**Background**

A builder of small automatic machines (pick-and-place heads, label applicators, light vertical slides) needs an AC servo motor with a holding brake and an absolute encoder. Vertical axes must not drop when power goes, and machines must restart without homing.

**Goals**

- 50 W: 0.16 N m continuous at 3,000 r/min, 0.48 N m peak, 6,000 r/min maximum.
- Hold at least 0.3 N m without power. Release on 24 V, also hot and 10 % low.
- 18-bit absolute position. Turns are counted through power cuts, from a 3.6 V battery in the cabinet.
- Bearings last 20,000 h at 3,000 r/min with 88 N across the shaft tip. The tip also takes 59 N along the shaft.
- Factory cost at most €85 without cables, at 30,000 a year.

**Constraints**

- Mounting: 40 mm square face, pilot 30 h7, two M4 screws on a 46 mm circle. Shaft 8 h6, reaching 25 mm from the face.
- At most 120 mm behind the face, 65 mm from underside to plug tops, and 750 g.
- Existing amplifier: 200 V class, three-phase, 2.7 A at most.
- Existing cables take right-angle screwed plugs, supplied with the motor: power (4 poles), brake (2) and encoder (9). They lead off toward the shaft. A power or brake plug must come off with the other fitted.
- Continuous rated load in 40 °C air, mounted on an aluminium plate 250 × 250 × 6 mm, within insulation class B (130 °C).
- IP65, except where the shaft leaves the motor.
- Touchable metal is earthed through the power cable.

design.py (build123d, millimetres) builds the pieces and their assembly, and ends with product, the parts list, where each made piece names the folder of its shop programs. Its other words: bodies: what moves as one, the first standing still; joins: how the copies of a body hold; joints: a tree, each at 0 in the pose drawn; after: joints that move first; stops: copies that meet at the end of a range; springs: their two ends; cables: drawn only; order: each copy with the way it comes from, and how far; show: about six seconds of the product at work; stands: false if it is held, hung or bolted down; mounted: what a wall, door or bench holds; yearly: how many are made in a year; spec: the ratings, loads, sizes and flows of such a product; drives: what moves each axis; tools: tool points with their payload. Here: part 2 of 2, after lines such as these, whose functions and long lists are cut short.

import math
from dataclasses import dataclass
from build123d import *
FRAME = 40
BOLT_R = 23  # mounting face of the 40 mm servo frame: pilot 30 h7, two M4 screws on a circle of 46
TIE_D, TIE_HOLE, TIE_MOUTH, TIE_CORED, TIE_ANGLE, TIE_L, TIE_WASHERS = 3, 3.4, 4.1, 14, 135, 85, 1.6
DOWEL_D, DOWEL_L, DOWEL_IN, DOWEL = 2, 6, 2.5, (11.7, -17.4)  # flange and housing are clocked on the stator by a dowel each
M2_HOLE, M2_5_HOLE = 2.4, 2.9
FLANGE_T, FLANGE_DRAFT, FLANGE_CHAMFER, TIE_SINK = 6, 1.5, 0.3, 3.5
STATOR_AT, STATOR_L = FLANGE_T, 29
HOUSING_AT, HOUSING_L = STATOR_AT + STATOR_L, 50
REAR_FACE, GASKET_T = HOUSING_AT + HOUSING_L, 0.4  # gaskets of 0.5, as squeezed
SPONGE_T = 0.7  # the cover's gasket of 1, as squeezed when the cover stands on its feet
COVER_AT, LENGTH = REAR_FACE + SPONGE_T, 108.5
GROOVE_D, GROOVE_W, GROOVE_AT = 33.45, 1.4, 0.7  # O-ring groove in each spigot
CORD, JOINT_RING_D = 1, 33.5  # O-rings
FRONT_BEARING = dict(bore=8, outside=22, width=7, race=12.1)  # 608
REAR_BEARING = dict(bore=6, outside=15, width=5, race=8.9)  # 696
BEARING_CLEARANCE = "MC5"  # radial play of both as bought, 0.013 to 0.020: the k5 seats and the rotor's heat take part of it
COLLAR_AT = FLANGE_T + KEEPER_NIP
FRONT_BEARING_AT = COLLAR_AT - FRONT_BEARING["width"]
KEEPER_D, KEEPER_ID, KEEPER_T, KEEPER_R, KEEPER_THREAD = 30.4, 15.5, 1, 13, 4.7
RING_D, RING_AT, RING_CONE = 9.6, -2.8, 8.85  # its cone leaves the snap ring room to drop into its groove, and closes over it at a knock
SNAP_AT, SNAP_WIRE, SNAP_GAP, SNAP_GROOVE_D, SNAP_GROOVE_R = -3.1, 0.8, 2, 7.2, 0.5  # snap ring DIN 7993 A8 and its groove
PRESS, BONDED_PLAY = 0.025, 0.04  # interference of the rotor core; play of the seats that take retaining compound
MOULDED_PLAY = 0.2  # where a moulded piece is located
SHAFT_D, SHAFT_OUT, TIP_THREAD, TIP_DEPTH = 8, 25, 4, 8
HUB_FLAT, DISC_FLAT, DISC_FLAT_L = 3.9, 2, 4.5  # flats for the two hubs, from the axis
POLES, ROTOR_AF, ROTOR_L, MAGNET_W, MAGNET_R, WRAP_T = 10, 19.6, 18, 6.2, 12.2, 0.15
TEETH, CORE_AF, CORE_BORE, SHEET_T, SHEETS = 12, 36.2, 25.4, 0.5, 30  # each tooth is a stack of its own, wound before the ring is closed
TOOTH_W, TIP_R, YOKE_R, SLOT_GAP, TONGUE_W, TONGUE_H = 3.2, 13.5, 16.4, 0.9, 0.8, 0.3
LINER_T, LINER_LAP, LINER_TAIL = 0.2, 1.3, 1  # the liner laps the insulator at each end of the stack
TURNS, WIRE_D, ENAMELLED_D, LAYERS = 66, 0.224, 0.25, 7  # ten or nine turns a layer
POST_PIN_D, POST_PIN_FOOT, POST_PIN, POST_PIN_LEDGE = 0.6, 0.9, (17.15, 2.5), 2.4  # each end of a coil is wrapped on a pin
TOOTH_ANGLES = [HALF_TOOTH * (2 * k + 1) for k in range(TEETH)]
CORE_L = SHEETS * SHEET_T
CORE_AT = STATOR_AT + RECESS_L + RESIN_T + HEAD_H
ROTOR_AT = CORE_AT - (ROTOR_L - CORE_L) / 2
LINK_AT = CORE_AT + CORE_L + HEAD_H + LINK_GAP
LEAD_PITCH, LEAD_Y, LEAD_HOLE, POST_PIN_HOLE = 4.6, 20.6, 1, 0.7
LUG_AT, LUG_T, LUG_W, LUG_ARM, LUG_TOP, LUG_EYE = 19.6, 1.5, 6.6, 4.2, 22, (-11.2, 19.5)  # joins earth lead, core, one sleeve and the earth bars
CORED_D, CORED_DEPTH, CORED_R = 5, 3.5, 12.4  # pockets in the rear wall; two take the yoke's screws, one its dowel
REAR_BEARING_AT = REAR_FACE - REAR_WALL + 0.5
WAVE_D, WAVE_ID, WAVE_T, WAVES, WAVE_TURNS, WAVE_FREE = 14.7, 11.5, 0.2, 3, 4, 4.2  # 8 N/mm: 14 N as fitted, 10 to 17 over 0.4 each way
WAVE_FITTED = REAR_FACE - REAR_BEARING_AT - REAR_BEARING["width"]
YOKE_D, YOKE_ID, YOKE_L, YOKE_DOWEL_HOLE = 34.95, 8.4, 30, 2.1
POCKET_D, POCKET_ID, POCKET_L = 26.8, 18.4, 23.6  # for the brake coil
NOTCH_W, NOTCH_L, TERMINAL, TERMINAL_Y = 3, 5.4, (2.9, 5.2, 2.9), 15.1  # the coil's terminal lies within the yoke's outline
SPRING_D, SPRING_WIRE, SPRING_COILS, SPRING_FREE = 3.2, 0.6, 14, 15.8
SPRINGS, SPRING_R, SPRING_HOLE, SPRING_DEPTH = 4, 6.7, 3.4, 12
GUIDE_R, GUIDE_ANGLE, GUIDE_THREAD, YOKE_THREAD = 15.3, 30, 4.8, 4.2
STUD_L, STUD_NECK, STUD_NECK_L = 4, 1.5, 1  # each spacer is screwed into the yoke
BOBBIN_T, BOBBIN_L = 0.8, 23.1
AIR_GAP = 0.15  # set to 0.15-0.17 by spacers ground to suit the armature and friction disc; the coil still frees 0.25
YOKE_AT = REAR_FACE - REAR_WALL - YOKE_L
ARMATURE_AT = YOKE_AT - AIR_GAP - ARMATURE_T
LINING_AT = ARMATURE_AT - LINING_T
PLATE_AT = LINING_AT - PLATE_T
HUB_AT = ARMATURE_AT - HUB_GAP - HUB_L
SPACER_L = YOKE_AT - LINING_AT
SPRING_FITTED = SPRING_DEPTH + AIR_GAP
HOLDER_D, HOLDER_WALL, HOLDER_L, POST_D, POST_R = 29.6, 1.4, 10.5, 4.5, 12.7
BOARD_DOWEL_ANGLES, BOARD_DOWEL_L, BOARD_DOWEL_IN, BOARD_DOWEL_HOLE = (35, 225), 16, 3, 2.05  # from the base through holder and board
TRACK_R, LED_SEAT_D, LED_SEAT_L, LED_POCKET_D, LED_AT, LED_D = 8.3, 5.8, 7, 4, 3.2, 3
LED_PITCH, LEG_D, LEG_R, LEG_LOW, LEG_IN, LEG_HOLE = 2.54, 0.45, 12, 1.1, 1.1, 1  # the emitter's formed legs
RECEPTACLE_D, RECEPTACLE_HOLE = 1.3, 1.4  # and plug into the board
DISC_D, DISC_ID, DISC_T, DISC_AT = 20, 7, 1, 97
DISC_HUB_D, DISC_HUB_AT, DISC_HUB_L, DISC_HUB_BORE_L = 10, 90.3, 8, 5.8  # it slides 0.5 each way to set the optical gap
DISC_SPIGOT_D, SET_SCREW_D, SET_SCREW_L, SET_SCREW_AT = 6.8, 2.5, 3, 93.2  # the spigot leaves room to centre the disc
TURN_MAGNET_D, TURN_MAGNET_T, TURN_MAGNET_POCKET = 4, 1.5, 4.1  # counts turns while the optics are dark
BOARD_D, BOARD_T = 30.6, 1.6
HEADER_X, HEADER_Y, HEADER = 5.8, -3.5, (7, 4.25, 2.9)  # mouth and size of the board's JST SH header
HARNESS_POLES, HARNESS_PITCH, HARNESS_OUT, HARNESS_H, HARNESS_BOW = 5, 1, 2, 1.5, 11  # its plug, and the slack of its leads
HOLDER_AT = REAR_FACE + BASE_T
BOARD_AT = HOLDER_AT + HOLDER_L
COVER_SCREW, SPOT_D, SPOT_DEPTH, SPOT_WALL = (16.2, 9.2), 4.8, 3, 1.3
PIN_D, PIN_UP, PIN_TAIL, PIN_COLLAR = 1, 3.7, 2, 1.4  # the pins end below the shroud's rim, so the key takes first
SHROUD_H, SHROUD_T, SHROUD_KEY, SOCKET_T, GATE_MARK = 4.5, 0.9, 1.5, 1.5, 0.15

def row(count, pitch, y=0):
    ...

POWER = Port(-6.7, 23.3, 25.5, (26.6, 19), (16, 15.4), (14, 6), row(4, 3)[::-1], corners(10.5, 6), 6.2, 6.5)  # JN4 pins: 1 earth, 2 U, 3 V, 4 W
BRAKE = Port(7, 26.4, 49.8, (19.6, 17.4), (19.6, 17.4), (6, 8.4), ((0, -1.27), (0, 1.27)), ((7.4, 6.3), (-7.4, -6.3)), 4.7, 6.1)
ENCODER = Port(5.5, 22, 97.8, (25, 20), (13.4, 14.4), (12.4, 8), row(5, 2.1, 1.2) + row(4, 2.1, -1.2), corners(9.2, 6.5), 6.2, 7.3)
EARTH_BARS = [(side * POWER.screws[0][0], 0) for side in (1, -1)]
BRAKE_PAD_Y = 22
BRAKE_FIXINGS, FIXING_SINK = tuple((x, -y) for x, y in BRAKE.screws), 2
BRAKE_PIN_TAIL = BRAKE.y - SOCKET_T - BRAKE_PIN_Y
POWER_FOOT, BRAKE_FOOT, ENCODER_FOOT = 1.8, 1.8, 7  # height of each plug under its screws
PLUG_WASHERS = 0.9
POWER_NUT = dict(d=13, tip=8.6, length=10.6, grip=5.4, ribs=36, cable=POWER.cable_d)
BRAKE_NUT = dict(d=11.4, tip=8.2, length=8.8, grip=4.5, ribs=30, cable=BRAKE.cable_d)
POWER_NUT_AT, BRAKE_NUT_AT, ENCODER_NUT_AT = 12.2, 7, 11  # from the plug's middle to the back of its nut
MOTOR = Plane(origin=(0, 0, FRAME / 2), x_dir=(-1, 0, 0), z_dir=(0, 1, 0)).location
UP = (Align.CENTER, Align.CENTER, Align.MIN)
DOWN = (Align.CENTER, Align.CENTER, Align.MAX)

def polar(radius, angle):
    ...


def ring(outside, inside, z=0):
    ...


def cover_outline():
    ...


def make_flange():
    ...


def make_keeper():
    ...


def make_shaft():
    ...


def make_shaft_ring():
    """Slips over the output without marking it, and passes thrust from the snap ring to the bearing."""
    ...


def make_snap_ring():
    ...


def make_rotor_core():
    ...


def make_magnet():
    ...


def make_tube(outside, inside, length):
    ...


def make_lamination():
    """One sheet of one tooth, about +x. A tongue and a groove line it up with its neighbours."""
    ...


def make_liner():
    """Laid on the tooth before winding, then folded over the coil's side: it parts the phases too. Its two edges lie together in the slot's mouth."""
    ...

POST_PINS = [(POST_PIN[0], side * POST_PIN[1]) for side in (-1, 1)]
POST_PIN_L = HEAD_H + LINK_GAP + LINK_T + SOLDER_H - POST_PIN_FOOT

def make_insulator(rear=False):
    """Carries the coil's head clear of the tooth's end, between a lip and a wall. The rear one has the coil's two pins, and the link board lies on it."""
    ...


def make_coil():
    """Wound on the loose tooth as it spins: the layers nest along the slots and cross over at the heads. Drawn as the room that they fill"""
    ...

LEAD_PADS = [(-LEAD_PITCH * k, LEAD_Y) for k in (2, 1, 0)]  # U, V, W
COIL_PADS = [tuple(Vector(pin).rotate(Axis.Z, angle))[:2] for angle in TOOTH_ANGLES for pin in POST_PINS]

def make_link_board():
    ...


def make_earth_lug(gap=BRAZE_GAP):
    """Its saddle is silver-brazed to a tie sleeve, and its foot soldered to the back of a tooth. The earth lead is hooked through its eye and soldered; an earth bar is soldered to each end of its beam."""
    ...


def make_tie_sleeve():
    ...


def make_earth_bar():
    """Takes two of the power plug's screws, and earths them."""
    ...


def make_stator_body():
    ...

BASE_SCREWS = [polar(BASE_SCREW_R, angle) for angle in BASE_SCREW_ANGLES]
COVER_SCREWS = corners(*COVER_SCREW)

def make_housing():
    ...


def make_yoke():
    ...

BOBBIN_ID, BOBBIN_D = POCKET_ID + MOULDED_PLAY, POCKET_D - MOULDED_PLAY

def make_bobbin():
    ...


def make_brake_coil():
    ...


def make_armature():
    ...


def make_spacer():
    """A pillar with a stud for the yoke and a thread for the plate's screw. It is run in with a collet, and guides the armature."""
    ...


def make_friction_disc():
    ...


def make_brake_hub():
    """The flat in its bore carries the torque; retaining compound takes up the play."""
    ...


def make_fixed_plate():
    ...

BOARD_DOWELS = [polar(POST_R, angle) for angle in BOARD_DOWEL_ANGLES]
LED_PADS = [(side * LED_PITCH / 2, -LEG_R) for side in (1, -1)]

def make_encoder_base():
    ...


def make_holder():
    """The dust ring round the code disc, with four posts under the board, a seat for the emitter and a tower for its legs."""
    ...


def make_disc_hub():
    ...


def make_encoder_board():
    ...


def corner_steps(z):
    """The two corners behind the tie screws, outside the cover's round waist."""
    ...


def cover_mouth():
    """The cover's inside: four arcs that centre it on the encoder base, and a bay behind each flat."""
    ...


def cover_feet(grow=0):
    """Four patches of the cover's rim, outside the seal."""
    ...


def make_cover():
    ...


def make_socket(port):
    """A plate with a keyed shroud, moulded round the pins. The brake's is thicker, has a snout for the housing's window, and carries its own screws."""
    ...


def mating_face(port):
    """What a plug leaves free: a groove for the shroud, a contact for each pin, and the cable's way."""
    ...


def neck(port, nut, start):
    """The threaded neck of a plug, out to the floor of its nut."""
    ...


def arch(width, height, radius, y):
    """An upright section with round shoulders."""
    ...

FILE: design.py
def make_power_plug():
    with BuildPart() as plug:
        with BuildSketch():
            RectangleRounded(25, 16.2, 2)
        extrude(amount=POWER_FOOT)
        with Locations((0, -5, 0)):
            Box(16.6, 6.6, 12.4, align=UP)
        fillet(plug.edges().group_by(Axis.Z)[-1] + plug.edges().filter_by(Axis.Z).group_by(Axis.Y)[0], 1.2)
        extrude(arch(19.4, 12.7, 4.5, 3.7), 7.4)
        extrude(arch(16.4, 12.4, 4.5, 8.1), 5)
        with BuildSketch(Plane.XY.offset(12)):
            RectangleRounded(9, 13, 1)
        extrude(amount=0.9)
        add(neck(POWER, POWER_NUT, POWER_NUT_AT))
        add(mating_face(POWER), mode=Mode.SUBTRACT)
    return plug.part


def make_brake_plug():
    with BuildPart() as plug:
        with BuildSketch():
            RectangleRounded(19, 16.8, 2)
        extrude(amount=BRAKE_FOOT)
        extrude(arch(16.4, 11.8, 3.5, 6.5), 13)
        fillet(plug.faces().filter_by(Axis.Y).filter_by(lambda f: f.center().Z > 3).edges().filter_by(lambda e: e.center().Z > 2), 1.2)
        with Locations(*BRAKE_FIXINGS):
            Cylinder(2.6, 13, align=UP, mode=Mode.SUBTRACT)
        with Locations((0, 0, BRAKE_FOOT)), Locations(*BRAKE.screws):
            Cylinder(2.2, 13, align=UP, mode=Mode.SUBTRACT)
        with BuildSketch(Plane.XZ.offset(BRAKE_NUT_AT - 0.2)):
            with Locations((0, BRAKE.cable_h)):
                Circle(BRAKE_NUT["d"] / 2 + 0.1)
        extrude(amount=BRAKE_NUT["grip"], mode=Mode.SUBTRACT)
        add(neck(BRAKE, BRAKE_NUT, BRAKE_NUT_AT))
        add(mating_face(BRAKE), mode=Mode.SUBTRACT)
    return plug.part


def make_encoder_plug():
    with BuildPart() as plug:
        extrude(arch(19.4, 13.9, 5.5, 9), 18.4)
        fillet(plug.faces().sort_by(Axis.Y)[-1].edges().filter_by(lambda e: e.center().Z > 1), 3.5)
        with Locations((0, 0, ENCODER_FOOT)), Locations(*ENCODER.screws):
            Cylinder(2.4, 8, align=UP, mode=Mode.SUBTRACT)
        with BuildSketch():
            RectangleRounded(24, 19.2, 2.5)
        extrude(amount=ENCODER_FOOT)
        add(neck(ENCODER, POWER_NUT, ENCODER_NUT_AT))
        add(mating_face(ENCODER), mode=Mode.SUBTRACT)
    return plug.part


def make_gland_nut(d, tip, length, grip, ribs, cable):
    with BuildPart() as nut:
        Cylinder(d / 2, grip, align=UP)
        with PolarLocations(d / 2 + 0.1, ribs):
            Cylinder(0.38, grip, align=UP, mode=Mode.SUBTRACT)
        with Locations((0, 0, grip)):
            Cone(d / 2 - 0.3, tip / 2, length - grip, align=UP)
        fillet(nut.faces().sort_by(Axis.Z)[-1].edges(), 0.7)
        with Locations(Plane.XY.reverse()):
            CounterBoreHole(cable / 2, d / 2 - 1.35, grip)
        with Locations((0, 0, length)):
            Hole(cable / 2 + 0.4, 0.8)
    return nut.part


def make_gasket(port, size, window, holes):
    with BuildPart() as gasket:
        with BuildSketch():
            RectangleRounded(*size, 2)
            RectangleRounded(*window, 0.3, mode=Mode.SUBTRACT)
            with Locations(*holes):
                Circle(M2_HOLE / 2, mode=Mode.SUBTRACT)
        extrude(amount=GASKET_T)
    return gasket.part


def make_cover_gasket():
    with BuildPart() as gasket:
        with BuildSketch():
            add(cover_outline())
            add([*cover_mouth().faces(), *corner_steps(0).faces(), *cover_feet(MOULDED_PLAY).faces()], mode=Mode.SUBTRACT)
        extrude(amount=SPONGE_T)
    return gasket.part


def make_plug_gasket(port, size):
    gasket = make_gasket(port, size, [side + 0.4 for side in port.shroud], port.screws)
    if port is not BRAKE:
        return gasket
    with BuildPart() as clipped:
        add(gasket)
        with Locations(*BRAKE_FIXINGS):
            Cylinder(2.6, 1, align=UP, mode=Mode.SUBTRACT)
    return clipped.part


def make_coil_terminal():
    """Two spring contacts with funnelled mouths in a block, drawn upright under the brake socket."""
    with BuildPart() as terminal:
        Box(*TERMINAL, align=DOWN)
        with Locations(*BRAKE.pins):
            CounterSinkHole(PIN_D / 2, PIN_D / 2 + 0.45, TERMINAL[2] - 0.3, 90)
    return terminal.part


def make_pin(tail=PIN_TAIL):
    with BuildPart() as pin:
        with Locations((0, 0, -SOCKET_T - tail)):
            Cylinder(PIN_D / 2, tail + SOCKET_T + PIN_UP, align=UP)
        ends = pin.faces().sort_by(Axis.Z)
        chamfer(ends[-1].edges() + (ends[0].edges() if tail > PIN_TAIL else []), 0.25)
        with Locations((0, 0, -SOCKET_T / 2)):
            Cylinder(PIN_COLLAR / 2, 0.4)
    return pin.part


def make_rod(d, length, end=0):
    with BuildPart() as rod:
        Cylinder(d / 2, length, align=UP)
        if end:
            chamfer(rod.edges().filter_by(GeomType.CIRCLE), end)
    return rod.part


def make_dowel(length):
    return make_rod(DOWEL_D, length, 0.2)  # ISO 2338


def make_set_screw():
    with BuildPart() as screw:  # ISO 4026
        Cylinder(SET_SCREW_D / 2, SET_SCREW_L, align=DOWN)
        chamfer(screw.faces().sort_by(Axis.Z)[0].edges(), 0.3)
        with BuildSketch():
            RegularPolygon(0.65, 6, major_radius=False)
        extrude(amount=-1.2, mode=Mode.SUBTRACT)
    return screw.part


def make_pan_screw(d, length, head_d, head_h, washer_d=0, washer_t=0):
    """A cross-recessed pan head screw; with a washer's size, on its captive washers."""
    with BuildPart() as screw:
        Cylinder(d / 2, length - washer_t, align=DOWN)
        chamfer(screw.faces().sort_by(Axis.Z)[0].edges(), 0.12 * d)
        if washer_d:
            Cylinder(washer_d / 2, 0.4 * washer_t, align=UP)
            Cylinder(head_d / 2 - 0.15, washer_t, align=UP)
        with Locations((0, 0, washer_t)):
            Cylinder(head_d / 2, head_h, align=UP)
        fillet(screw.faces().sort_by(Axis.Z)[-1].edges(), head_h / 2)
        with BuildSketch(Plane.XY.offset(washer_t + head_h)):
            Rectangle(head_d / 2, d / 4)
            Rectangle(d / 4, head_d / 2)
        extrude(amount=-0.6 * head_h, mode=Mode.SUBTRACT)
    return screw.part


def make_m2(length):
    return make_pan_screw(2, length, 4, 1.6)  # ISO 7045


def make_plug_screw(length):
    return make_pan_screw(2, length, 3.5, 1.5, 4, PLUG_WASHERS)


def make_cap_screw(d, length, head_d, key):
    with BuildPart() as screw:  # ISO 4762
        Cylinder(d / 2, length, align=DOWN)
        Cylinder(head_d / 2, d, align=UP)
        ends = screw.faces().sort_by(Axis.Z)
        chamfer(ends[0].edges() + ends[-1].edges(), 0.12 * d)
        with BuildSketch(Plane.XY.offset(d)):
            RegularPolygon(key / 2, 6, major_radius=False)
        extrude(amount=-0.55 * d, mode=Mode.SUBTRACT)
    return screw.part


def make_inner_ring(bore, outside, width, race):
    return make_tube(race, bore, width)


def make_outer_ring(bore, outside, width, race):
    with BuildPart() as outer:
        extrude(ring(outside, race + 0.5), width)
        chamfer(outer.edges().filter_by(GeomType.CIRCLE).group_by(SortBy.RADIUS)[-1], 0.3)
    return outer.part


def make_o_ring(bore):
    with BuildPart() as seal:
        Torus((bore + CORD) / 2, CORD / 2)
    return seal.part


def make_wave_washer():
    """Four turns, crest to crest. Its free height is WAVE_FREE; it is drawn fitted, a tenth into each of its seats"""
    pitch = (WAVE_FITTED + 0.15) / WAVE_TURNS
    rise = (pitch - WAVE_T + 0.05) / 2
    rims = [Edge.make_spline([Vector(*polar(d / 2, a), rise * math.cos(math.radians(WAVES * a))) for a in range(0, 360, 15)], periodic=True)
            for d in (WAVE_D, WAVE_ID)]
    turn = Solid.extrude(Face.make_surface_from_curves(*rims).moved(Pos(0, 0, -WAVE_T / 2)), (0, 0, WAVE_T))
    with BuildPart() as washer:
        with Locations(*(Pos(0, 0, z) * Rot(0, 0, 180 / WAVES * k) for k, (z, _) in enumerate(row(WAVE_TURNS, pitch)))):
            add(turn)
    return washer.part


def make_emitter():
    """Its legs are formed outward and up, past the disc's rim."""
    reach, low, top = TRACK_R - LEG_R, LEG_LOW - LED_AT, HOLDER_L + LEG_IN - LED_AT
    with BuildPart() as led:
        Cylinder(LED_D / 2, 4, align=UP)
        fillet(led.faces().sort_by(Axis.Z)[-1].edges(), 1.4)
        Cylinder(1.9, 1, align=DOWN)
        for x, _ in LED_PADS:
            with BuildLine():
                FilletPolyline((x, 0, -1), (x, 0, low), (x, reach, low), (x, reach, top), radius=0.6)
            with BuildSketch(Plane((x, 0, -1))):
                Circle(LEG_D / 2)
            sweep()
    return led.part


def make_receptacle():
    """A spring socket with a funnel toward the emitter's leg."""
    with BuildPart() as socket:
        Cylinder(RECEPTACLE_D / 2, BOARD_T + 0.5, align=UP)
        Cylinder(0.9, 0.5, align=DOWN)
        with Locations(Plane.XY.offset(-0.5).reverse()):
            CounterSinkHole((LEG_D - PRESS) / 2, 0.6, BOARD_T + 0.7, 70)
    return socket.part


def make_detector():
    with BuildPart() as chip:
        Box(4, 4, 0.9, align=DOWN)
    return chip.part


def harness_tongue(grip=0):
    """What the plug puts into the header; a rib on one side keys it."""
    with BuildPart() as tongue:
        with Locations((0, 0, HARNESS_H)):
            Box(HEADER[0] - 1 + grip, 3, 1.8 + grip, align=(Align.CENTER, Align.MAX, Align.CENTER))
        with Locations((2, 0, HARNESS_H)):
            Box(0.6, 3, 1.2, align=(Align.CENTER, Align.MAX, Align.MIN))
    return tongue.part


def make_header():
    with BuildPart() as header:
        Box(*HEADER, align=(Align.CENTER, Align.MAX, Align.MIN))
        add(harness_tongue(), mode=Mode.SUBTRACT)
    return header.part


def make_harness_plug():
    with BuildPart() as plug:
        add(harness_tongue(PRESS))
        with Locations((0, 0, HARNESS_H)):
            Box(HEADER[0] - 1, HARNESS_OUT, 2.6, align=(Align.CENTER, Align.MIN, Align.CENTER))
    return plug.part


# ---------------------------------------------------------------- where things stand
def at(station, turn=0, radius=0):
    return MOTOR * Pos(0, 0, station) * Rot(0, 0, turn) * Pos(radius, 0, 0)


def on(port, x=0, y=0, z=0):
    return Pos(-port.x + x, port.station + y, FRAME / 2 + port.y + z)


def nut_on(port, back):
    return on(port, 0, -back, GASKET_T + port.cable_h) * Rot(90, 0, 0)


FLIP = Rot(180, 0, 0)
GUIDES = [GUIDE_ANGLE + 120 * k for k in range(3)]
SPRING_ANGLES = [45 + 360 / SPRINGS * k for k in range(SPRINGS)]

if __name__ == "__main__":
    lamination, liner, coil, magnet, earth_bar = make_lamination(), make_liner(), make_coil(), make_magnet(), make_earth_bar()
    front_insulator, rear_insulator, post_pin = make_insulator(), make_insulator(rear=True), make_rod(POST_PIN_D, POST_PIN_L)
    pin, brake_pin, receptacle = make_pin(), make_pin(BRAKE_PIN_TAIL), make_receptacle()
    spring, spacer, sleeve = make_tube(SPRING_D, SPRING_D - 2 * SPRING_WIRE, SPRING_FITTED), make_spacer(), make_tie_sleeve()
    joint_ring, nut, dowel = make_o_ring(JOINT_RING_D), make_gland_nut(**POWER_NUT), make_dowel(DOWEL_L)
    tie_screw, short_screw, long_screw = make_pan_screw(TIE_D, TIE_L, 5.5, 2, 6, TIE_WASHERS), make_plug_screw(6), make_m2(10)
    dowels = [(*DOWEL, FLANGE_T - DOWEL_IN), (*DOWEL, HOUSING_AT + DOWEL_IN - DOWEL_L), (CORED_R, 0, YOKE_AT + YOKE_L - DOWEL_IN)]
    assembly = Compound(children=[
        at(0) * make_flange(),  # Flange-1
        at(FRONT_BEARING_AT) * make_outer_ring(**FRONT_BEARING),  # Front bearing outer-1
        at(FRONT_BEARING_AT) * make_inner_ring(**FRONT_BEARING),  # Front bearing inner-1
        at(COLLAR_AT) * make_keeper(),  # Bearing keeper-1
        *[at(COLLAR_AT + KEEPER_T, 90 + 120 * k, KEEPER_R) * make_m2(5) for k in range(3)],  # Keeper screw
        at(0) * make_shaft(),  # Shaft-1
        at(RING_AT) * make_shaft_ring(),  # Shaft ring-1
        at(SNAP_AT) * make_snap_ring(),  # Snap ring-1
        at(ROTOR_AT) * make_rotor_core(),  # Rotor core-1
        *[at(ROTOR_AT, 360 / POLES * k) * magnet for k in range(POLES)],  # Magnet
        at(ROTOR_AT) * make_tube(2 * (MAGNET_R + WRAP_T), 2 * MAGNET_R, ROTOR_L),  # Magnet wrap-1
        *[at(CORE_AT + SHEET_T * k, turn) * lamination for turn in TOOTH_ANGLES for k in range(SHEETS)],  # Lamination
        *[at(CORE_AT + CORE_L / 2, turn) * Rot(flip, 0, 0) * liner for turn in TOOTH_ANGLES for flip in (0, 180)],  # Slot liner
        *[at(CORE_AT, turn) * FLIP * front_insulator for turn in TOOTH_ANGLES],  # Front insulator
        *[at(CORE_AT + CORE_L, turn) * rear_insulator for turn in TOOTH_ANGLES],  # Rear insulator
        *[at(CORE_AT + CORE_L + POST_PIN_FOOT) * Pos(pad) * post_pin for pad in COIL_PADS],  # Coil pin
        *[at(CORE_AT + CORE_L / 2, turn) * coil for turn in TOOTH_ANGLES],  # Stator coil
        at(LINK_AT) * make_link_board(),  # Link board-1
        at(LUG_AT) * make_earth_lug(),  # Earth lug-1
        *[at(STATOR_AT, TIE_ANGLE + turn, BOLT_R) * sleeve for turn in (0, 180)],  # Tie sleeve
        *[MOTOR * Pos(place) * dowel for place in dowels],  # Dowel
        at(STATOR_AT) * make_stator_body(),  # Stator body-1
        *[at(face + GROOVE_AT + GROOVE_W / 2) * joint_ring for face in (STATOR_AT, HOUSING_AT)],  # Joint O-ring
        at(HOUSING_AT) * make_housing(),  # Brake housing-1
        *[at(REAR_FACE, TIE_ANGLE + turn, BOLT_R) * tie_screw for turn in (0, 180)],  # Tie screw
        at(YOKE_AT) * make_yoke(),  # Brake yoke-1
        *[at(REAR_FACE - CORED_DEPTH, turn, CORED_R) * make_cap_screw(2.5, 8, 4.5, 2) for turn in (90, 270)],  # Yoke screw
        at(YOKE_AT + POCKET_L - BOBBIN_L) * make_bobbin(),  # Brake bobbin-1
        at(YOKE_AT + POCKET_L - BOBBIN_L) * make_brake_coil(),  # Brake coil-1
        on(BRAKE, z=TERMINAL_Y - BRAKE.y) * make_coil_terminal(),  # Coil terminal-1
        *[at(YOKE_AT - AIR_GAP, turn, SPRING_R) * spring for turn in SPRING_ANGLES],  # Brake spring
        at(ARMATURE_AT) * make_armature(),  # Armature-1
        at(LINING_AT) * make_friction_disc(),  # Friction disc-1
        at(HUB_AT) * make_brake_hub(),  # Brake hub-1
        *[at(LINING_AT, turn, GUIDE_R) * spacer for turn in GUIDES],  # Brake spacer
        at(PLATE_AT) * make_fixed_plate(),  # Fixed plate-1
        *[at(PLATE_AT, turn, GUIDE_R) * FLIP * make_cap_screw(2, 4, 3.8, 1.5) for turn in GUIDES],  # Plate screw
        at(REAR_BEARING_AT) * make_outer_ring(**REAR_BEARING),  # Rear bearing outer-1
        at(REAR_BEARING_AT) * make_inner_ring(**REAR_BEARING),  # Rear bearing inner-1
        at(REAR_FACE - WAVE_FITTED / 2) * make_wave_washer(),  # Wave washer-1
        at(REAR_FACE) * make_encoder_base(),  # Encoder base-1
        *[at(HOLDER_AT) * Pos(place) * make_m2(8) for place in BASE_SCREWS],  # Base screw
        *[at(HOLDER_AT - BOARD_DOWEL_IN) * Pos(place) * make_dowel(BOARD_DOWEL_L) for place in BOARD_DOWELS],  # Board dowel
        at(HOLDER_AT) * make_holder(),  # Emitter holder-1
        at(HOLDER_AT + LED_AT) * Pos(0, -TRACK_R) * make_emitter(),  # Emitter-1
        at(DISC_HUB_AT) * make_disc_hub(),  # Disc hub-1
        at(DISC_AT) * make_tube(DISC_D, DISC_ID, DISC_T),  # Code disc-1
        at(SET_SCREW_AT, 90, DISC_FLAT + SET_SCREW_L) * Rot(0, 90, 0) * make_set_screw(),  # Hub screw-1
        at(DISC_HUB_AT + DISC_HUB_L - TURN_MAGNET_T) * make_rod(TURN_MAGNET_D, TURN_MAGNET_T),  # Turn magnet-1
        at(BOARD_AT) * make_encoder_board(),  # Encoder board-1
        at(BOARD_AT) * Pos(0, -TRACK_R) * make_detector(),  # Detector-1
        *[at(BOARD_AT) * Pos(place) * receptacle for place in LED_PADS],  # Emitter receptacle
        at(BOARD_AT + BOARD_T) * Pos(HEADER_X, HEADER_Y) * make_header(),  # Harness header-1
        at(BOARD_AT + BOARD_T) * Pos(HEADER_X, HEADER_Y) * make_harness_plug(),  # Harness plug-1
        *[at(BOARD_AT + BOARD_T, turn, POST_R) * make_m2(16) for turn in (0, 180)],  # Board screw
        at(REAR_FACE) * make_cover_gasket(),  # Cover gasket-1
        at(COVER_AT) * make_cover(),  # Encoder cover-1
        *[at(LENGTH - SPOT_DEPTH) * Pos(x, y) * make_plug_screw(25) for x, y in COVER_SCREWS],  # Cover screw
        on(POWER) * make_socket(POWER),  # Power socket-1
        on(BRAKE) * make_socket(BRAKE),  # Brake socket-1
        on(ENCODER) * make_socket(ENCODER),  # Encoder socket-1
        *[on(port, x, y) * pin for port in (POWER, ENCODER) for x, y in port.pins],  # Contact pin
        *[on(BRAKE, x, y) * brake_pin for x, y in BRAKE.pins],  # Brake pin
        *[on(POWER, *place) * earth_bar for place in EARTH_BARS],  # Earth bar
        on(BRAKE, z=BRAKE_PAD_Y - BRAKE.y) * make_gasket(BRAKE, (19.2, 17), (9, 9), BRAKE_FIXINGS + BRAKE.screws),  # Socket gasket-1
        *[on(BRAKE, x, y, -FIXING_SINK) * short_screw for x, y in BRAKE_FIXINGS],  # Socket screw
        on(POWER) * make_plug_gasket(POWER, (25, 16.2)),  # Power gasket-1
        on(BRAKE) * make_plug_gasket(BRAKE, (19, 16.8)),  # Brake gasket-1
        on(ENCODER) * make_plug_gasket(ENCODER, (24, 19.2)),  # Encoder gasket-1
        on(POWER, z=GASKET_T) * make_power_plug(),  # Power plug-1
        on(BRAKE, z=GASKET_T) * make_brake_plug(),  # Brake plug-1
        on(ENCODER, z=GASKET_T) * make_encoder_plug(),  # Encoder plug-1
        nut_on(POWER, POWER_NUT_AT) * nut,  # Power gland nut-1
        nut_on(BRAKE, BRAKE_NUT_AT) * make_gland_nut(**BRAKE_NUT),  # Brake gland nut-1
        nut_on(ENCODER, ENCODER_NUT_AT) * nut,  # Encoder gland nut-1
        *[on(POWER, x, y, GASKET_T + POWER_FOOT) * short_screw for x, y in POWER.screws],  # Short plug screw
        *[on(BRAKE, x, y, GASKET_T + BRAKE_FOOT) * make_plug_screw(10) for x, y in BRAKE.screws],  # Brake plug screw
        *[on(ENCODER, x, y, GASKET_T + ENCODER_FOOT) * long_screw for x, y in ENCODER.screws],  # Long plug screw
    ])


# ---------------------------------------------------------------- product
def copies(name, count, first=1):
    return [f"{name}-{k}" for k in range(first, first + count)]


def point(x, y, station):
    return [-x, station, FRAME / 2 + y]


def made(folder, material, finish, **more):
    return {"folder": folder, "material": material, "finish": finish, **more}


def bought(name, material, finish, grams, **more):
    return {"bought": name, "material": material, "finish": finish, "grams": grams, **more}


def thread(male, d, pitch, start, end):
    return {"male": male, "d": d, "pitch": pitch, "from": list(start), "to": list(end)}


def washered(d, pitch, length, washers, finish, grams, kind="spring and plain washers"):
    return bought(f"pan head screw M{d}x{length} with captive {kind}", "steel", finish, grams,
                  threads=[thread(True, d, pitch, (0, 0, 0), (0, 0, washers - length))])


def wire(d, colour, *way):
    return {"d": d, "finish": colour, "through": [["frame", list(place), list(heading)] for place, heading in way]}


def put(names, way=None, travel=30, **more):
    step = {"put": [names] if isinstance(names, str) else names, **more}
    return {**step, "from": way, "travel": travel} if way else step


FRONT, REAR, TOP = [0, -1, 0], [0, 1, 0], [0, 0, 1]
STACKS = [copies("Lamination", SHEETS, 1 + SHEETS * k) for k in range(TEETH)]
COILS, MAGNETS, SLEEVES = copies("Stator coil", TEETH), copies("Magnet", POLES), copies("Tie sleeve", 2)
PINS = {"Power": copies("Contact pin", 4), "Brake": copies("Brake pin", 2), "Encoder": copies("Contact pin", 9, 5)}
BARS = copies("Earth bar", 2)
PLUG_SCREWS = {"Power": copies("Short plug screw", 4), "Brake": copies("Brake plug screw", 2), "Encoder": copies("Long plug screw", 4)}
POWER_PLUG = "right-angle power plug JN4FT04SJ1, 4 poles, 250 V 3 A, with gland nut"
BRAKE_PLUG = "right-angle brake plug JN4FT02SJ1, 2 poles, 24 V 1 A, with gland nut"
ENCODER_PLUG = "right-angle encoder plug, 9 poles, 5 V, with gland nut"
BLACK, RESIN = "#1c1d20 plastic", "#27292b plastic"


def plug_cable(port):
    """Where a cable ends in its plug."""
    return on(port, 0, -port.shroud[1] / 2 - 1, GASKET_T + port.cable_h).position


def pin_tail(port, k, y=0, z=0):
    x, row_y = port.pins[k]
    return on(port, x, row_y + y, z - SOCKET_T - PIN_TAIL).position


def coil_end(turn, pin):
    """From a stator coil's head to its pin."""
    out = Vector(polar(1, turn))
    ends = (Vector(radius, pin[1]).rotate(Axis.Z, turn) for radius in (YOKE_R - LINER_T, pin[0] - POST_PIN_D / 2))
    return wire(WIRE_D, "copper", *((point(end.X, end.Y, CORE_AT + CORE_L + POST_PIN_LEDGE + 0.3), (-out.X, 0, out.Y)) for end in ends))

def brake_coil_end(y):
    """From the brake coil's outer layer to the foot of its terminal; both are potted in the yoke."""
    heights = (math.sqrt((BOBBIN_D / 2) ** 2 - BRAKE.x ** 2), TERMINAL_Y - TERMINAL[2])
    return wire(0.3, "copper", *((point(BRAKE.x, height, BRAKE.station + y), TOP) for height in heights))


def wound_tooth(k):
    """The steps that make tooth k, counted from 1."""
    first, *others = STACKS[k - 1]
    return [{"group": f"rear insulator {k}", "steps": [put(f"Rear insulator-{k}"), put(copies("Coil pin", 2, 2 * k - 1), REAR, 5)]},
            {"group": f"tooth {k}", "steps": [
                put(first), *[put(sheet, REAR, 2) for sheet in others], put(f"Front insulator-{k}", FRONT, 5), put(f"@rear insulator {k}", REAR, 5),
                put(copies("Slot liner", 2, 2 * k - 1), REAR, 25), put(f"Stator coil-{k}", in_place="wound")]}]


def harness_lead(k, colour):
    """Bowed behind the board, so that the cover comes off far enough to pull the plug."""
    x, top = HEADER_X - row(HARNESS_POLES, HARNESS_PITCH)[k][0], BOARD_AT + BOARD_T
    return wire(0.4, colour, (point(x, HEADER_Y + HARNESS_OUT, top + HARNESS_H), TOP), (point(x - HARNESS_BOW, 6, top + 2.6 + 0.5 * k), TOP),
                (point(x, BOARD_D / 2 - 1, top + HARNESS_H), (-0.3, -0.5, 1)), (pin_tail(ENCODER, k), (0, -0.3, 1)))


# Rails, all from the amplifier's cabinet, which is left out:
#   200 V three-phase, 0.82 A rated and 2.7 A at most: amplifier's inverter - power cable - plug - pins 2 U, 3 V, 4 W - three leads - link board -
#     24 pins - coils in star. U, V, W turns the shaft anticlockwise, seen from its tip.
#     Breaker, contactor and current limit are the cabinet's.
#   Earth: pin 1 - green lead - brass lug - core and tie sleeve, all potted. The tie screws clamp the sleeve between the bare faces
#     of flange and housing, and with their toothed washers are a second path between the two.
#     The plug screws stand in metal on that path: power in two bars on the lug, brake in the housing,
#     encoder in the cover, which its own screws and their toothed washers join to the housing.
#   24 V, 0.26 A: stop button and the amplifier's brake relay, in series - brake cable - plug - two long pins - coil terminal - brake coil.
#     The stop button also drops the inverter's contactor; without current the springs close the brake. The surge absorber is the cabinet's.
#   5 V, 0.1 A, and a 3.6 V battery: encoder cable - plug - harness (5 V, 0 V, two RS-485 lines, battery) - encoder board.
#     A TVS array at the board's header leads surges on both RS-485 lines to ground.
#     Detector, line driver and emitter (13 mA, through its own legs and two receptacles) run from the 5 V only.
#     The battery feeds only the sleeping controller and two latches that count the turn magnet's turns: 10 uA. It is changed with the 5 V on.
CABLES = [
    wire(POWER.cable_d, "black rubber", (plug_cable(POWER), FRONT), (plug_cable(POWER) + Vector(0, -19, 0), FRONT),
         ((4.3, -7, 49.6), (-0.48, -0.88, -0.05)), ((0.6, -12.2, 49.5), (-0.68, -0.72, 0))),
    wire(BRAKE.cable_d, "black rubber", (plug_cable(BRAKE), FRONT), (plug_cable(BRAKE) + Vector(0, -13, 0), FRONT),
         ((-18, 19.5, 46.5), (-0.8, -0.25, -0.55)), ((-30.5, 25, 37.5), (-0.4, 0.8, -0.4)), ((-32.5, 38, 36), (0.1, 1, 0.1))),
    wire(ENCODER.cable_d, "black rubber", (plug_cable(ENCODER), FRONT), (plug_cable(ENCODER) + Vector(0, -30, 0), FRONT)),
    wire(LEAD_HOLE, "green plastic", (pin_tail(POWER, 0, -PIN_D / 2, 0.4), FRONT),
         *((point(*LUG_EYE, station), FRONT) for station in (LUG_AT + LUG_T, LUG_AT - 0.5))),
    *[wire(LEAD_HOLE, colour, (pin_tail(POWER, k + 1, PIN_D / 2, 0.8), REAR), (point(*LEAD_PADS[k], LINK_AT), REAR))
      for k, colour in enumerate(("red plastic", "white plastic", "black plastic"))],
    *[coil_end(turn, pin) for turn in TOOTH_ANGLES for pin in POST_PINS],
    *[brake_coil_end(y) for _, y in BRAKE.pins],
    *[harness_lead(k, f"{colour} plastic") for k, colour in enumerate(("red", "black", "blue", "white", "orange"))],
]

product = {
    "name": "AC servo motor, 40 mm frame, 50 W, with brake and absolute encoder",
    "yearly": 30000,
    "pieces": {
        "Flange": made("flange", "aluminium A380", "aluminium"),
        "Bearing keeper": made("keeper", "steel DC01", "zinc steel"),
        "Shaft": made("shaft", "steel C45", "steel"),
        "Shaft ring": made("shaft_ring", "stainless steel 303", "stainless steel"),
        "Rotor core": made("rotor_core", "sintered steel", "steel"),
        "Lamination": made("lamination", "electrical steel M400-50A", "steel"),
        "Front insulator": made("front_insulator", "PBT-GF30 V0", "white plastic"),
        "Rear insulator": made("rear_insulator", "PBT-GF30 V0", "white plastic"),
        "Link board": made("link_board", "FR4", "green plastic"),
        "Earth lug": made("earth_lug", "brass C260", "brass"),
        "Earth bar": made("earth_bar", "brass C260", "brass"),
        "Tie sleeve": made("tie_sleeve", "brass C260", "brass"),
        "Stator body": made("stator_body", "bakelite", RESIN),  # thermoset potting compound (BMC) with mineral and glass, 0.9 W/m K at least
        "Brake housing": made("brake_housing", "aluminium A380", "#232528 paint"),  # threads cut after painting: they earth the brake plug's and the cover's screws
        "Brake yoke": made("brake_yoke", "sintered steel", "blackened steel",  # soft magnetic iron without carbon
                           threads=[thread(False, 2, 0.4, (*polar(GUIDE_R, turn), 0), (*polar(GUIDE_R, turn), GUIDE_THREAD)) for turn in GUIDES]),
        "Brake bobbin": made("bobbin", "PBT-GF30 V0", "white plastic"),
        "Brake spring": made("brake_spring", "spring steel", "steel"),
        "Armature": made("armature", "mild steel S235", "zinc steel"),
        "Friction disc": made("friction_disc", "bakelite", "#5b4a3a plastic"),  # phenolic brake lining, friction 0.3 and 0.25 at least
        "Brake hub": made("brake_hub", "sintered steel", "steel"),
        "Brake spacer": made("spacer", "stainless steel 303", "stainless steel",
                             threads=[thread(True, 2, 0.4, (0, 0, SPACER_L + STUD_NECK_L), (0, 0, SPACER_L + STUD_L))]),
        "Fixed plate": made("fixed_plate", "mild steel S235", "zinc steel"),
        "Encoder base": made("encoder_base", "aluminium 6061-T6", "aluminium"),
        "Emitter holder": made("holder", "PPS-GF40", BLACK),
        "Disc hub": made("disc_hub", "aluminium 6061-T6", "aluminium"),
        "Encoder board": made("encoder_board", "FR4", "green plastic"),
        "Encoder cover": made("cover", "aluminium A380", "#232528 paint"),  # threads cut after painting
        "Power socket": made("power_socket", "PBT-GF30 V0", BLACK),
        "Brake socket": made("brake_socket", "PBT-GF30 V0", BLACK),
        "Encoder socket": made("encoder_socket", "PBT-GF30 V0", BLACK),
        "Front bearing outer": {"bought": "BEARING 608", "clearance": BEARING_CLEARANCE},
        "Front bearing inner": {"bought": "BEARING 608", "clearance": BEARING_CLEARANCE},
        "Rear bearing outer": {"bought": "BEARING 696", "clearance": BEARING_CLEARANCE},
        "Rear bearing inner": {"bought": "BEARING 696", "clearance": BEARING_CLEARANCE},
        "Wave washer": bought(f"crest-to-crest wave spring for a 15 mm bore, {WAVE_TURNS} turns of {WAVE_T} strip, free height {WAVE_FREE}, 8 N/mm",
                              "spring steel", "blackened steel", 0.4, flexible=True),
        "Snap ring": bought("round wire snap ring DIN 7993 A8", "spring steel", "steel", 0.09, flexible=True),
        "Dowel": {"bought": f"ISO2338 {DOWEL_D}x{DOWEL_L}"},
        "Board dowel": {"bought": f"ISO2338 {DOWEL_D}x{BOARD_DOWEL_L}"},
        "Magnet": bought("NdFeB loaf magnet N42SH 6.2 x 2.4 x 18", "NdFeB", "nickel", 1.9),
        "Magnet wrap": bought("glass fibre banding tape with resin", "glass fibre", "#c9b27a plastic", 0.4),
        "Slot liner": bought("aramid slot paper 0.2", "aramid paper", "#e8dfc0 plastic", 0.04, flexible=True),
        "Stator coil": bought(f"enamelled copper wire {WIRE_D}, {TURNS} turns", "copper", "copper", 1.1),
        "Coil pin": bought("tinned terminal pin 0.6", "phosphor bronze", "tin", 0.01),
        "Brake coil": bought("enamelled copper wire 0.17, 1620 turns, 24 V 6.3 W", "copper", "copper", 24),
        "Coil terminal": bought("socket strip, 2 poles at 2.54, for 1.0 pins, 3 A", "PBT", "black plastic", 0.1),
        "Code disc": bought("glass code disc 20 x 7 x 1, 18 bit, with a centring track", "glass", "clear", 0.7),
        "Turn magnet": bought("NdFeB disc magnet 4 x 1.5, magnetised across", "NdFeB", "nickel", 0.14),
        "Emitter": bought("collimated infrared LED 3 mm, 850 nm, 0.03 W", "epoxy", "clear", 0.15),
        "Emitter receptacle": bought("pin receptacle for a 0.45 lead, gold-plated, 1 A", "brass", "gold", 0.03),
        "Detector": bought("encoder photodetector chip with reticle, 3.3 V", "epoxy", "black plastic", 0.03),
        "Harness header": bought("JST SH header SM05B-SRSS-TB, 5 poles, 1 A", "PA", "white plastic", 0.08),
        "Harness plug": bought("JST SH plug SHR-05V-S, 5 poles, keyed", "PBT", "white plastic", 0.05),
        "Joint O-ring": {"bought": "ORING 33.5x1", "material": "rubber NBR"},
        "Cover gasket": bought("closed-cell NBR foam gasket 1.0", "foam", "black rubber", 0.1),
        "Contact pin": bought("contact pin 1.0 with collar, gold-plated brass, 3 A", "brass", "gold", 0.05),
        "Brake pin": bought("double-ended contact pin 1.0 with collar, gold-plated brass, 3 A", "brass", "gold", 0.12),
        **{f"{name} gasket": bought("connector gasket 0.5", "rubber NBR", "black rubber", 0.15) for name in ("Socket", *PINS)},
        "Power plug": bought(POWER_PLUG, "PBT-GF30", BLACK, 5),
        "Power gland nut": bought(POWER_PLUG, "PBT-GF30", BLACK, 0.9),
        "Brake plug": bought(BRAKE_PLUG, "PBT-GF30", BLACK, 3),
        "Brake gland nut": bought(BRAKE_PLUG, "PBT-GF30", BLACK, 0.6),
        "Encoder plug": bought(ENCODER_PLUG, "PBT-GF30", BLACK, 6),
        "Encoder gland nut": bought(ENCODER_PLUG, "PBT-GF30", BLACK, 0.9),
        "Tie screw": washered(TIE_D, 0.5, TIE_L, TIE_WASHERS, "zinc steel", 4.5, "spring and toothed washers"),
        "Short plug screw": washered(2, 0.4, 6, PLUG_WASHERS, "blackened steel", 0.27),
        "Brake plug screw": washered(2, 0.4, 10, PLUG_WASHERS, "blackened steel", 0.36),
        "Long plug screw": {"bought": "ISO7045 M2x10"},
        "Keeper screw": {"bought": "ISO7045 M2x5"},
        "Yoke screw": {"bought": "ISO4762 M2.5x8"},
        "Plate screw": {"bought": "ISO4762 M2x4"},
        "Base screw": {"bought": "ISO7045 M2x8"},
        "Hub screw": {"bought": "ISO4026 M2.5x3"},
        "Board screw": {"bought": "ISO7045 M2x16"},
        "Cover screw": washered(2, 0.4, 25, PLUG_WASHERS, "zinc steel", 0.7, "spring and toothed washers"),
        "Socket screw": washered(2, 0.4, 6, PLUG_WASHERS, "zinc steel", 0.27),
    },
    "bodies": {
        "frame": ["Flange-1"],
        # The friction disc also floats along its hub, within the air gap
        "rotor": ["Shaft-1", "Shaft ring-1", "Snap ring-1", "Front bearing inner-1", "Rear bearing inner-1", "Rotor core-1", *MAGNETS,
                  "Magnet wrap-1", "Brake hub-1", "Friction disc-1", "Disc hub-1", "Code disc-1", "Hub screw-1", "Turn magnet-1"],
        "armature": ["Armature-1"],
    },
    "joins": [
        *[[part, "Shaft-1", "press"] for part in ("Front bearing inner-1", "Rear bearing inner-1", "Rotor core-1")],
        *[[part, "Shaft-1", "glue"] for part in ("Shaft ring-1", "Brake hub-1")],
        ["Snap ring-1", "Shaft-1", "snap"],
        *[[magnet, "Rotor core-1", "glue"] for magnet in MAGNETS],
        ["Magnet wrap-1", "Magnet-1", "glue"],
        *[[a, b, "weld"] for stack in STACKS for a, b in zip(stack, stack[1:])],
        *[[STACKS[k - 1][0], STACKS[k][0], "weld"] for k in range(TEETH)],
        *[[coil, f"{end} insulator-{k}", "linked"] for k, coil in enumerate(COILS, 1) for end in ("Front", "Rear")],
        *[join for k, pin in enumerate(copies("Coil pin", 2 * TEETH))
          for join in ([f"Rear insulator-{k // 2 + 1}", pin, "overmould"], [pin, "Link board-1", "solder"])],
        ["Earth lug-1", SLEEVES[0], "solder"],  # silver braze Ag 156, cadmium-free, by induction at 680 C; the flux is washed off before potting
        ["Earth lug-1", STACKS[TOOTH_ANGLES.index(TIE_ANGLE)][int((LUG_AT - CORE_AT) / SHEET_T)], "solder"],
        *[[bar, "Earth lug-1", "solder"] for bar in BARS],
        *[["Stator body-1", part, "overmould"] for part in (
            *(sheet for stack in STACKS for sheet in stack), *copies("Front insulator", TEETH), *copies("Rear insulator", TEETH), *COILS,
            *copies("Coil pin", 2 * TEETH), "Link board-1", "Earth lug-1", *SLEEVES, "Power socket-1", *PINS["Power"], *BARS)],
        *[[f"Dowel-{k}", part, "press"] for k, part in enumerate(("Flange-1", "Brake housing-1", "Brake yoke-1"), 1)],
        *[[dowel, "Encoder base-1", "press"] for dowel in copies("Board dowel", 2)],
        ["Brake coil-1", "Brake bobbin-1", "linked"],
        *[[part, "Brake yoke-1", "glue"] for part in ("Brake bobbin-1", "Coil terminal-1")],
        *[[part, "Disc hub-1", "glue"] for part in ("Code disc-1", "Turn magnet-1")],
        ["Emitter-1", "Emitter holder-1", "glue"],
        *[[part, "Encoder board-1", "solder"] for part in ("Detector-1", *copies("Emitter receptacle", 2))],
        ["Harness header-1", "Encoder board-1", "solder"],
        ["Harness plug-1", "Harness header-1", "press"],  # a friction lock, pulled by hand
        ["Encoder socket-1", "Encoder cover-1", "glue"],
        *[[f"{name} socket-1", pin, "overmould"] for name in PINS for pin in PINS[name]],
    ],
    "joints": [
        {"name": "shaft", "type": "hinge", "on": "frame", "moves": "rotor", "at": point(0, 0, 0), "axis": REAR, "after": {"brake": AIR_GAP}},
        {"name": "brake", "type": "slide", "on": "frame", "moves": "armature", "at": point(0, 0, ARMATURE_AT), "axis": REAR, "range": [0, AIR_GAP]},
    ],
    "stops": [
        {"joint": "brake", "at": 0, "between": ["Armature-1", "Friction disc-1"]},
        {"joint": "brake", "at": AIR_GAP, "between": ["Armature-1", "Brake yoke-1"]},
    ],
    "springs": [{"copy": f"Brake spring-{k}", "from": ["frame", point(*polar(SPRING_R, turn), YOKE_AT + SPRING_DEPTH)],
                 "to": ["armature", point(*polar(SPRING_R, turn), YOKE_AT - AIR_GAP)]} for k, turn in enumerate(SPRING_ANGLES, 1)],
    "drives": [{"joint": "shaft", "by": ["Stator coil-1", "Magnet-1"], "rated": 0.16, "peak": 0.48, "speed": 36000, "brake": True}],
    "tools": [{"on": "Shaft-1", "at": point(0, 0, -SHAFT_OUT), "payload_kg": 9}],  # the rated 88 N across the shaft
    "cables": CABLES,
    "order": [
        *[{"group": f"{name} socket", "steps": [put(f"{name} socket-1"), put(PINS[name], TOP, 15)]} for name in PINS],
        {"group": "rotor", "steps": [
            put("Shaft-1"), put("Rotor core-1", REAR, 90), *[put(magnet, REAR) for magnet in MAGNETS], put("Magnet wrap-1", in_place="wound"),
            put("Brake hub-1", REAR, 60)]},
        *[group for k in range(1, TEETH + 1) for group in wound_tooth(k)],
        {"group": "earth", "steps": [put(SLEEVES[0]), put("Earth lug-1", REAR, 15), put(BARS, TOP, 15)]},
        {"group": "stator", "steps": [
            put("@tooth 1"), *[put(f"@tooth {k}", REAR, 25) for k in range(2, TEETH + 1)], put("Link board-1", REAR, 10),
            put("@earth", FRONT, 35), put("@Power socket", TOP, 10),
            put("Stator body-1", FRONT), put(SLEEVES[1], FRONT, 35), put("Joint O-ring-2", REAR)]},
        {"group": "brake coil", "steps": [put("Brake bobbin-1"), put("Brake coil-1", in_place="wound")]},
        # The armature is pushed home between the spacers, and 24 V on the terminal hold it there while disc and plate go on.
        # A mandrel centres the disc until the current is cut; from then on the springs clamp it where it is
        {"group": "brake", "steps": [
            put("Brake yoke-1"), put("Dowel-3", REAR, 10), put("@brake coil", FRONT), put("Coil terminal-1", FRONT, 10),
            put(copies("Brake spacer", 3), FRONT), put(copies("Brake spring", SPRINGS), FRONT), put("Armature-1", FRONT),
            put("Friction disc-1", FRONT), put("Fixed plate-1", FRONT), put(copies("Plate screw", 3), FRONT)]},
        {"group": "flange", "steps": [
            put("Flange-1"), put("Dowel-1", REAR, 10), put(["Front bearing outer-1", "Front bearing inner-1"], REAR), put("Bearing keeper-1", REAR),
            put(copies("Keeper screw", 3), REAR), put("Joint O-ring-1", REAR)]},
        {"group": "base", "steps": [put("Encoder base-1"), put(copies("Board dowel", 2), REAR, 10)]},
        {"group": "holder", "steps": [put("Emitter holder-1"), put("Emitter-1", FRONT, 15)]},
        {"group": "disc hub", "steps": [put("Disc hub-1"), put("Turn magnet-1", REAR, 5)]},
        {"group": "board", "steps": [
            put("Encoder board-1"), put(["Detector-1", *copies("Emitter receptacle", 2)], FRONT, 10), put("Harness header-1", REAR, 10)]},
        {"group": "cover", "steps": [put("Encoder cover-1"), put("@Encoder socket", TOP, 10)]},
        put("Brake housing-1"),
        put("Dowel-2", FRONT, 10),
        put("@brake", FRONT, 50),
        put(copies("Yoke screw", 2), REAR),
        put("@rotor", FRONT, 70),  # hub and friction disc meet in the housing's open mouth, where both are in view
        put(["Rear bearing outer-1", "Rear bearing inner-1"], REAR),
        put("@stator", FRONT, 70),  # on a guide that keeps it off the magnets
        put("@flange", FRONT, 40),  # pressed by the bearing's inner ring, against the shaft's far end
        put(copies("Tie screw", 2), REAR, 90),
        put("Shaft ring-1", FRONT),
        put("Snap ring-1", FRONT),
        put("Wave washer-1", REAR),
        put("@base", REAR),
        put(copies("Base screw", 2), REAR),
        put("@disc hub", REAR),  # down onto a gauge on the base's face, which sets the optical gap whatever the lengths in front of it
        put("Hub screw-1", TOP, 10),
        put("@holder", REAR),
        put("Code disc-1", REAR, 10),  # nudged under a camera as the shaft turns, until its track runs true to 0.003; then the bond is cured by UV
        put("@board", REAR),  # once it is screwed down, what error is left is measured against a master encoder and stored
        put(copies("Board screw", 2), REAR),
        put("Harness plug-1", TOP, 4),  # it hangs on the cover's leads, and goes in with the cover held off
        put("Cover gasket-1", REAR),
        put("@cover", REAR),
        put(copies("Cover screw", 4), REAR),
        put("Socket gasket-1", TOP),
        put("@Brake socket", TOP),
        put(copies("Socket screw", 2), TOP),
        *[step for name in PINS for step in (
            put(f"{name} gasket-1", TOP), put([f"{name} plug-1", f"{name} gland nut-1"], TOP), put(PLUG_SCREWS[name], TOP))],
    ],
    "show": [
        {"move": {"brake": AIR_GAP}, "seconds": 0.4},
        {"move": {"shaft": 90}, "seconds": 0.6},
        {"move": {"shaft": 180}, "seconds": 0.6},
        {"move": {"shaft": 1260}, "seconds": 2.2, "steady": True},
        {"move": {"shaft": 0}, "seconds": 1.8},
        {"move": {"brake": 0}, "seconds": 0.4},
    ],
    "stands": False,
    "mounted": ["Flange-1"],
    "spec": {"grams": 675, "size": [FRAME, SHAFT_OUT + LENGTH, None], "volts": 200, "watts": 50, "ip": 65,
             "mates": [["Flange-1", f"PCD {2 * BOLT_R}"]],
             "loads": [{"on": "Shaft-1", "newtons": 88, "way": [0, 0, -1], "at": point(0, 0, -SHAFT_OUT)},
                       {"on": "Shaft-1", "newtons": 59, "way": REAR, "at": point(0, 0, -SHAFT_OUT)}]},
}
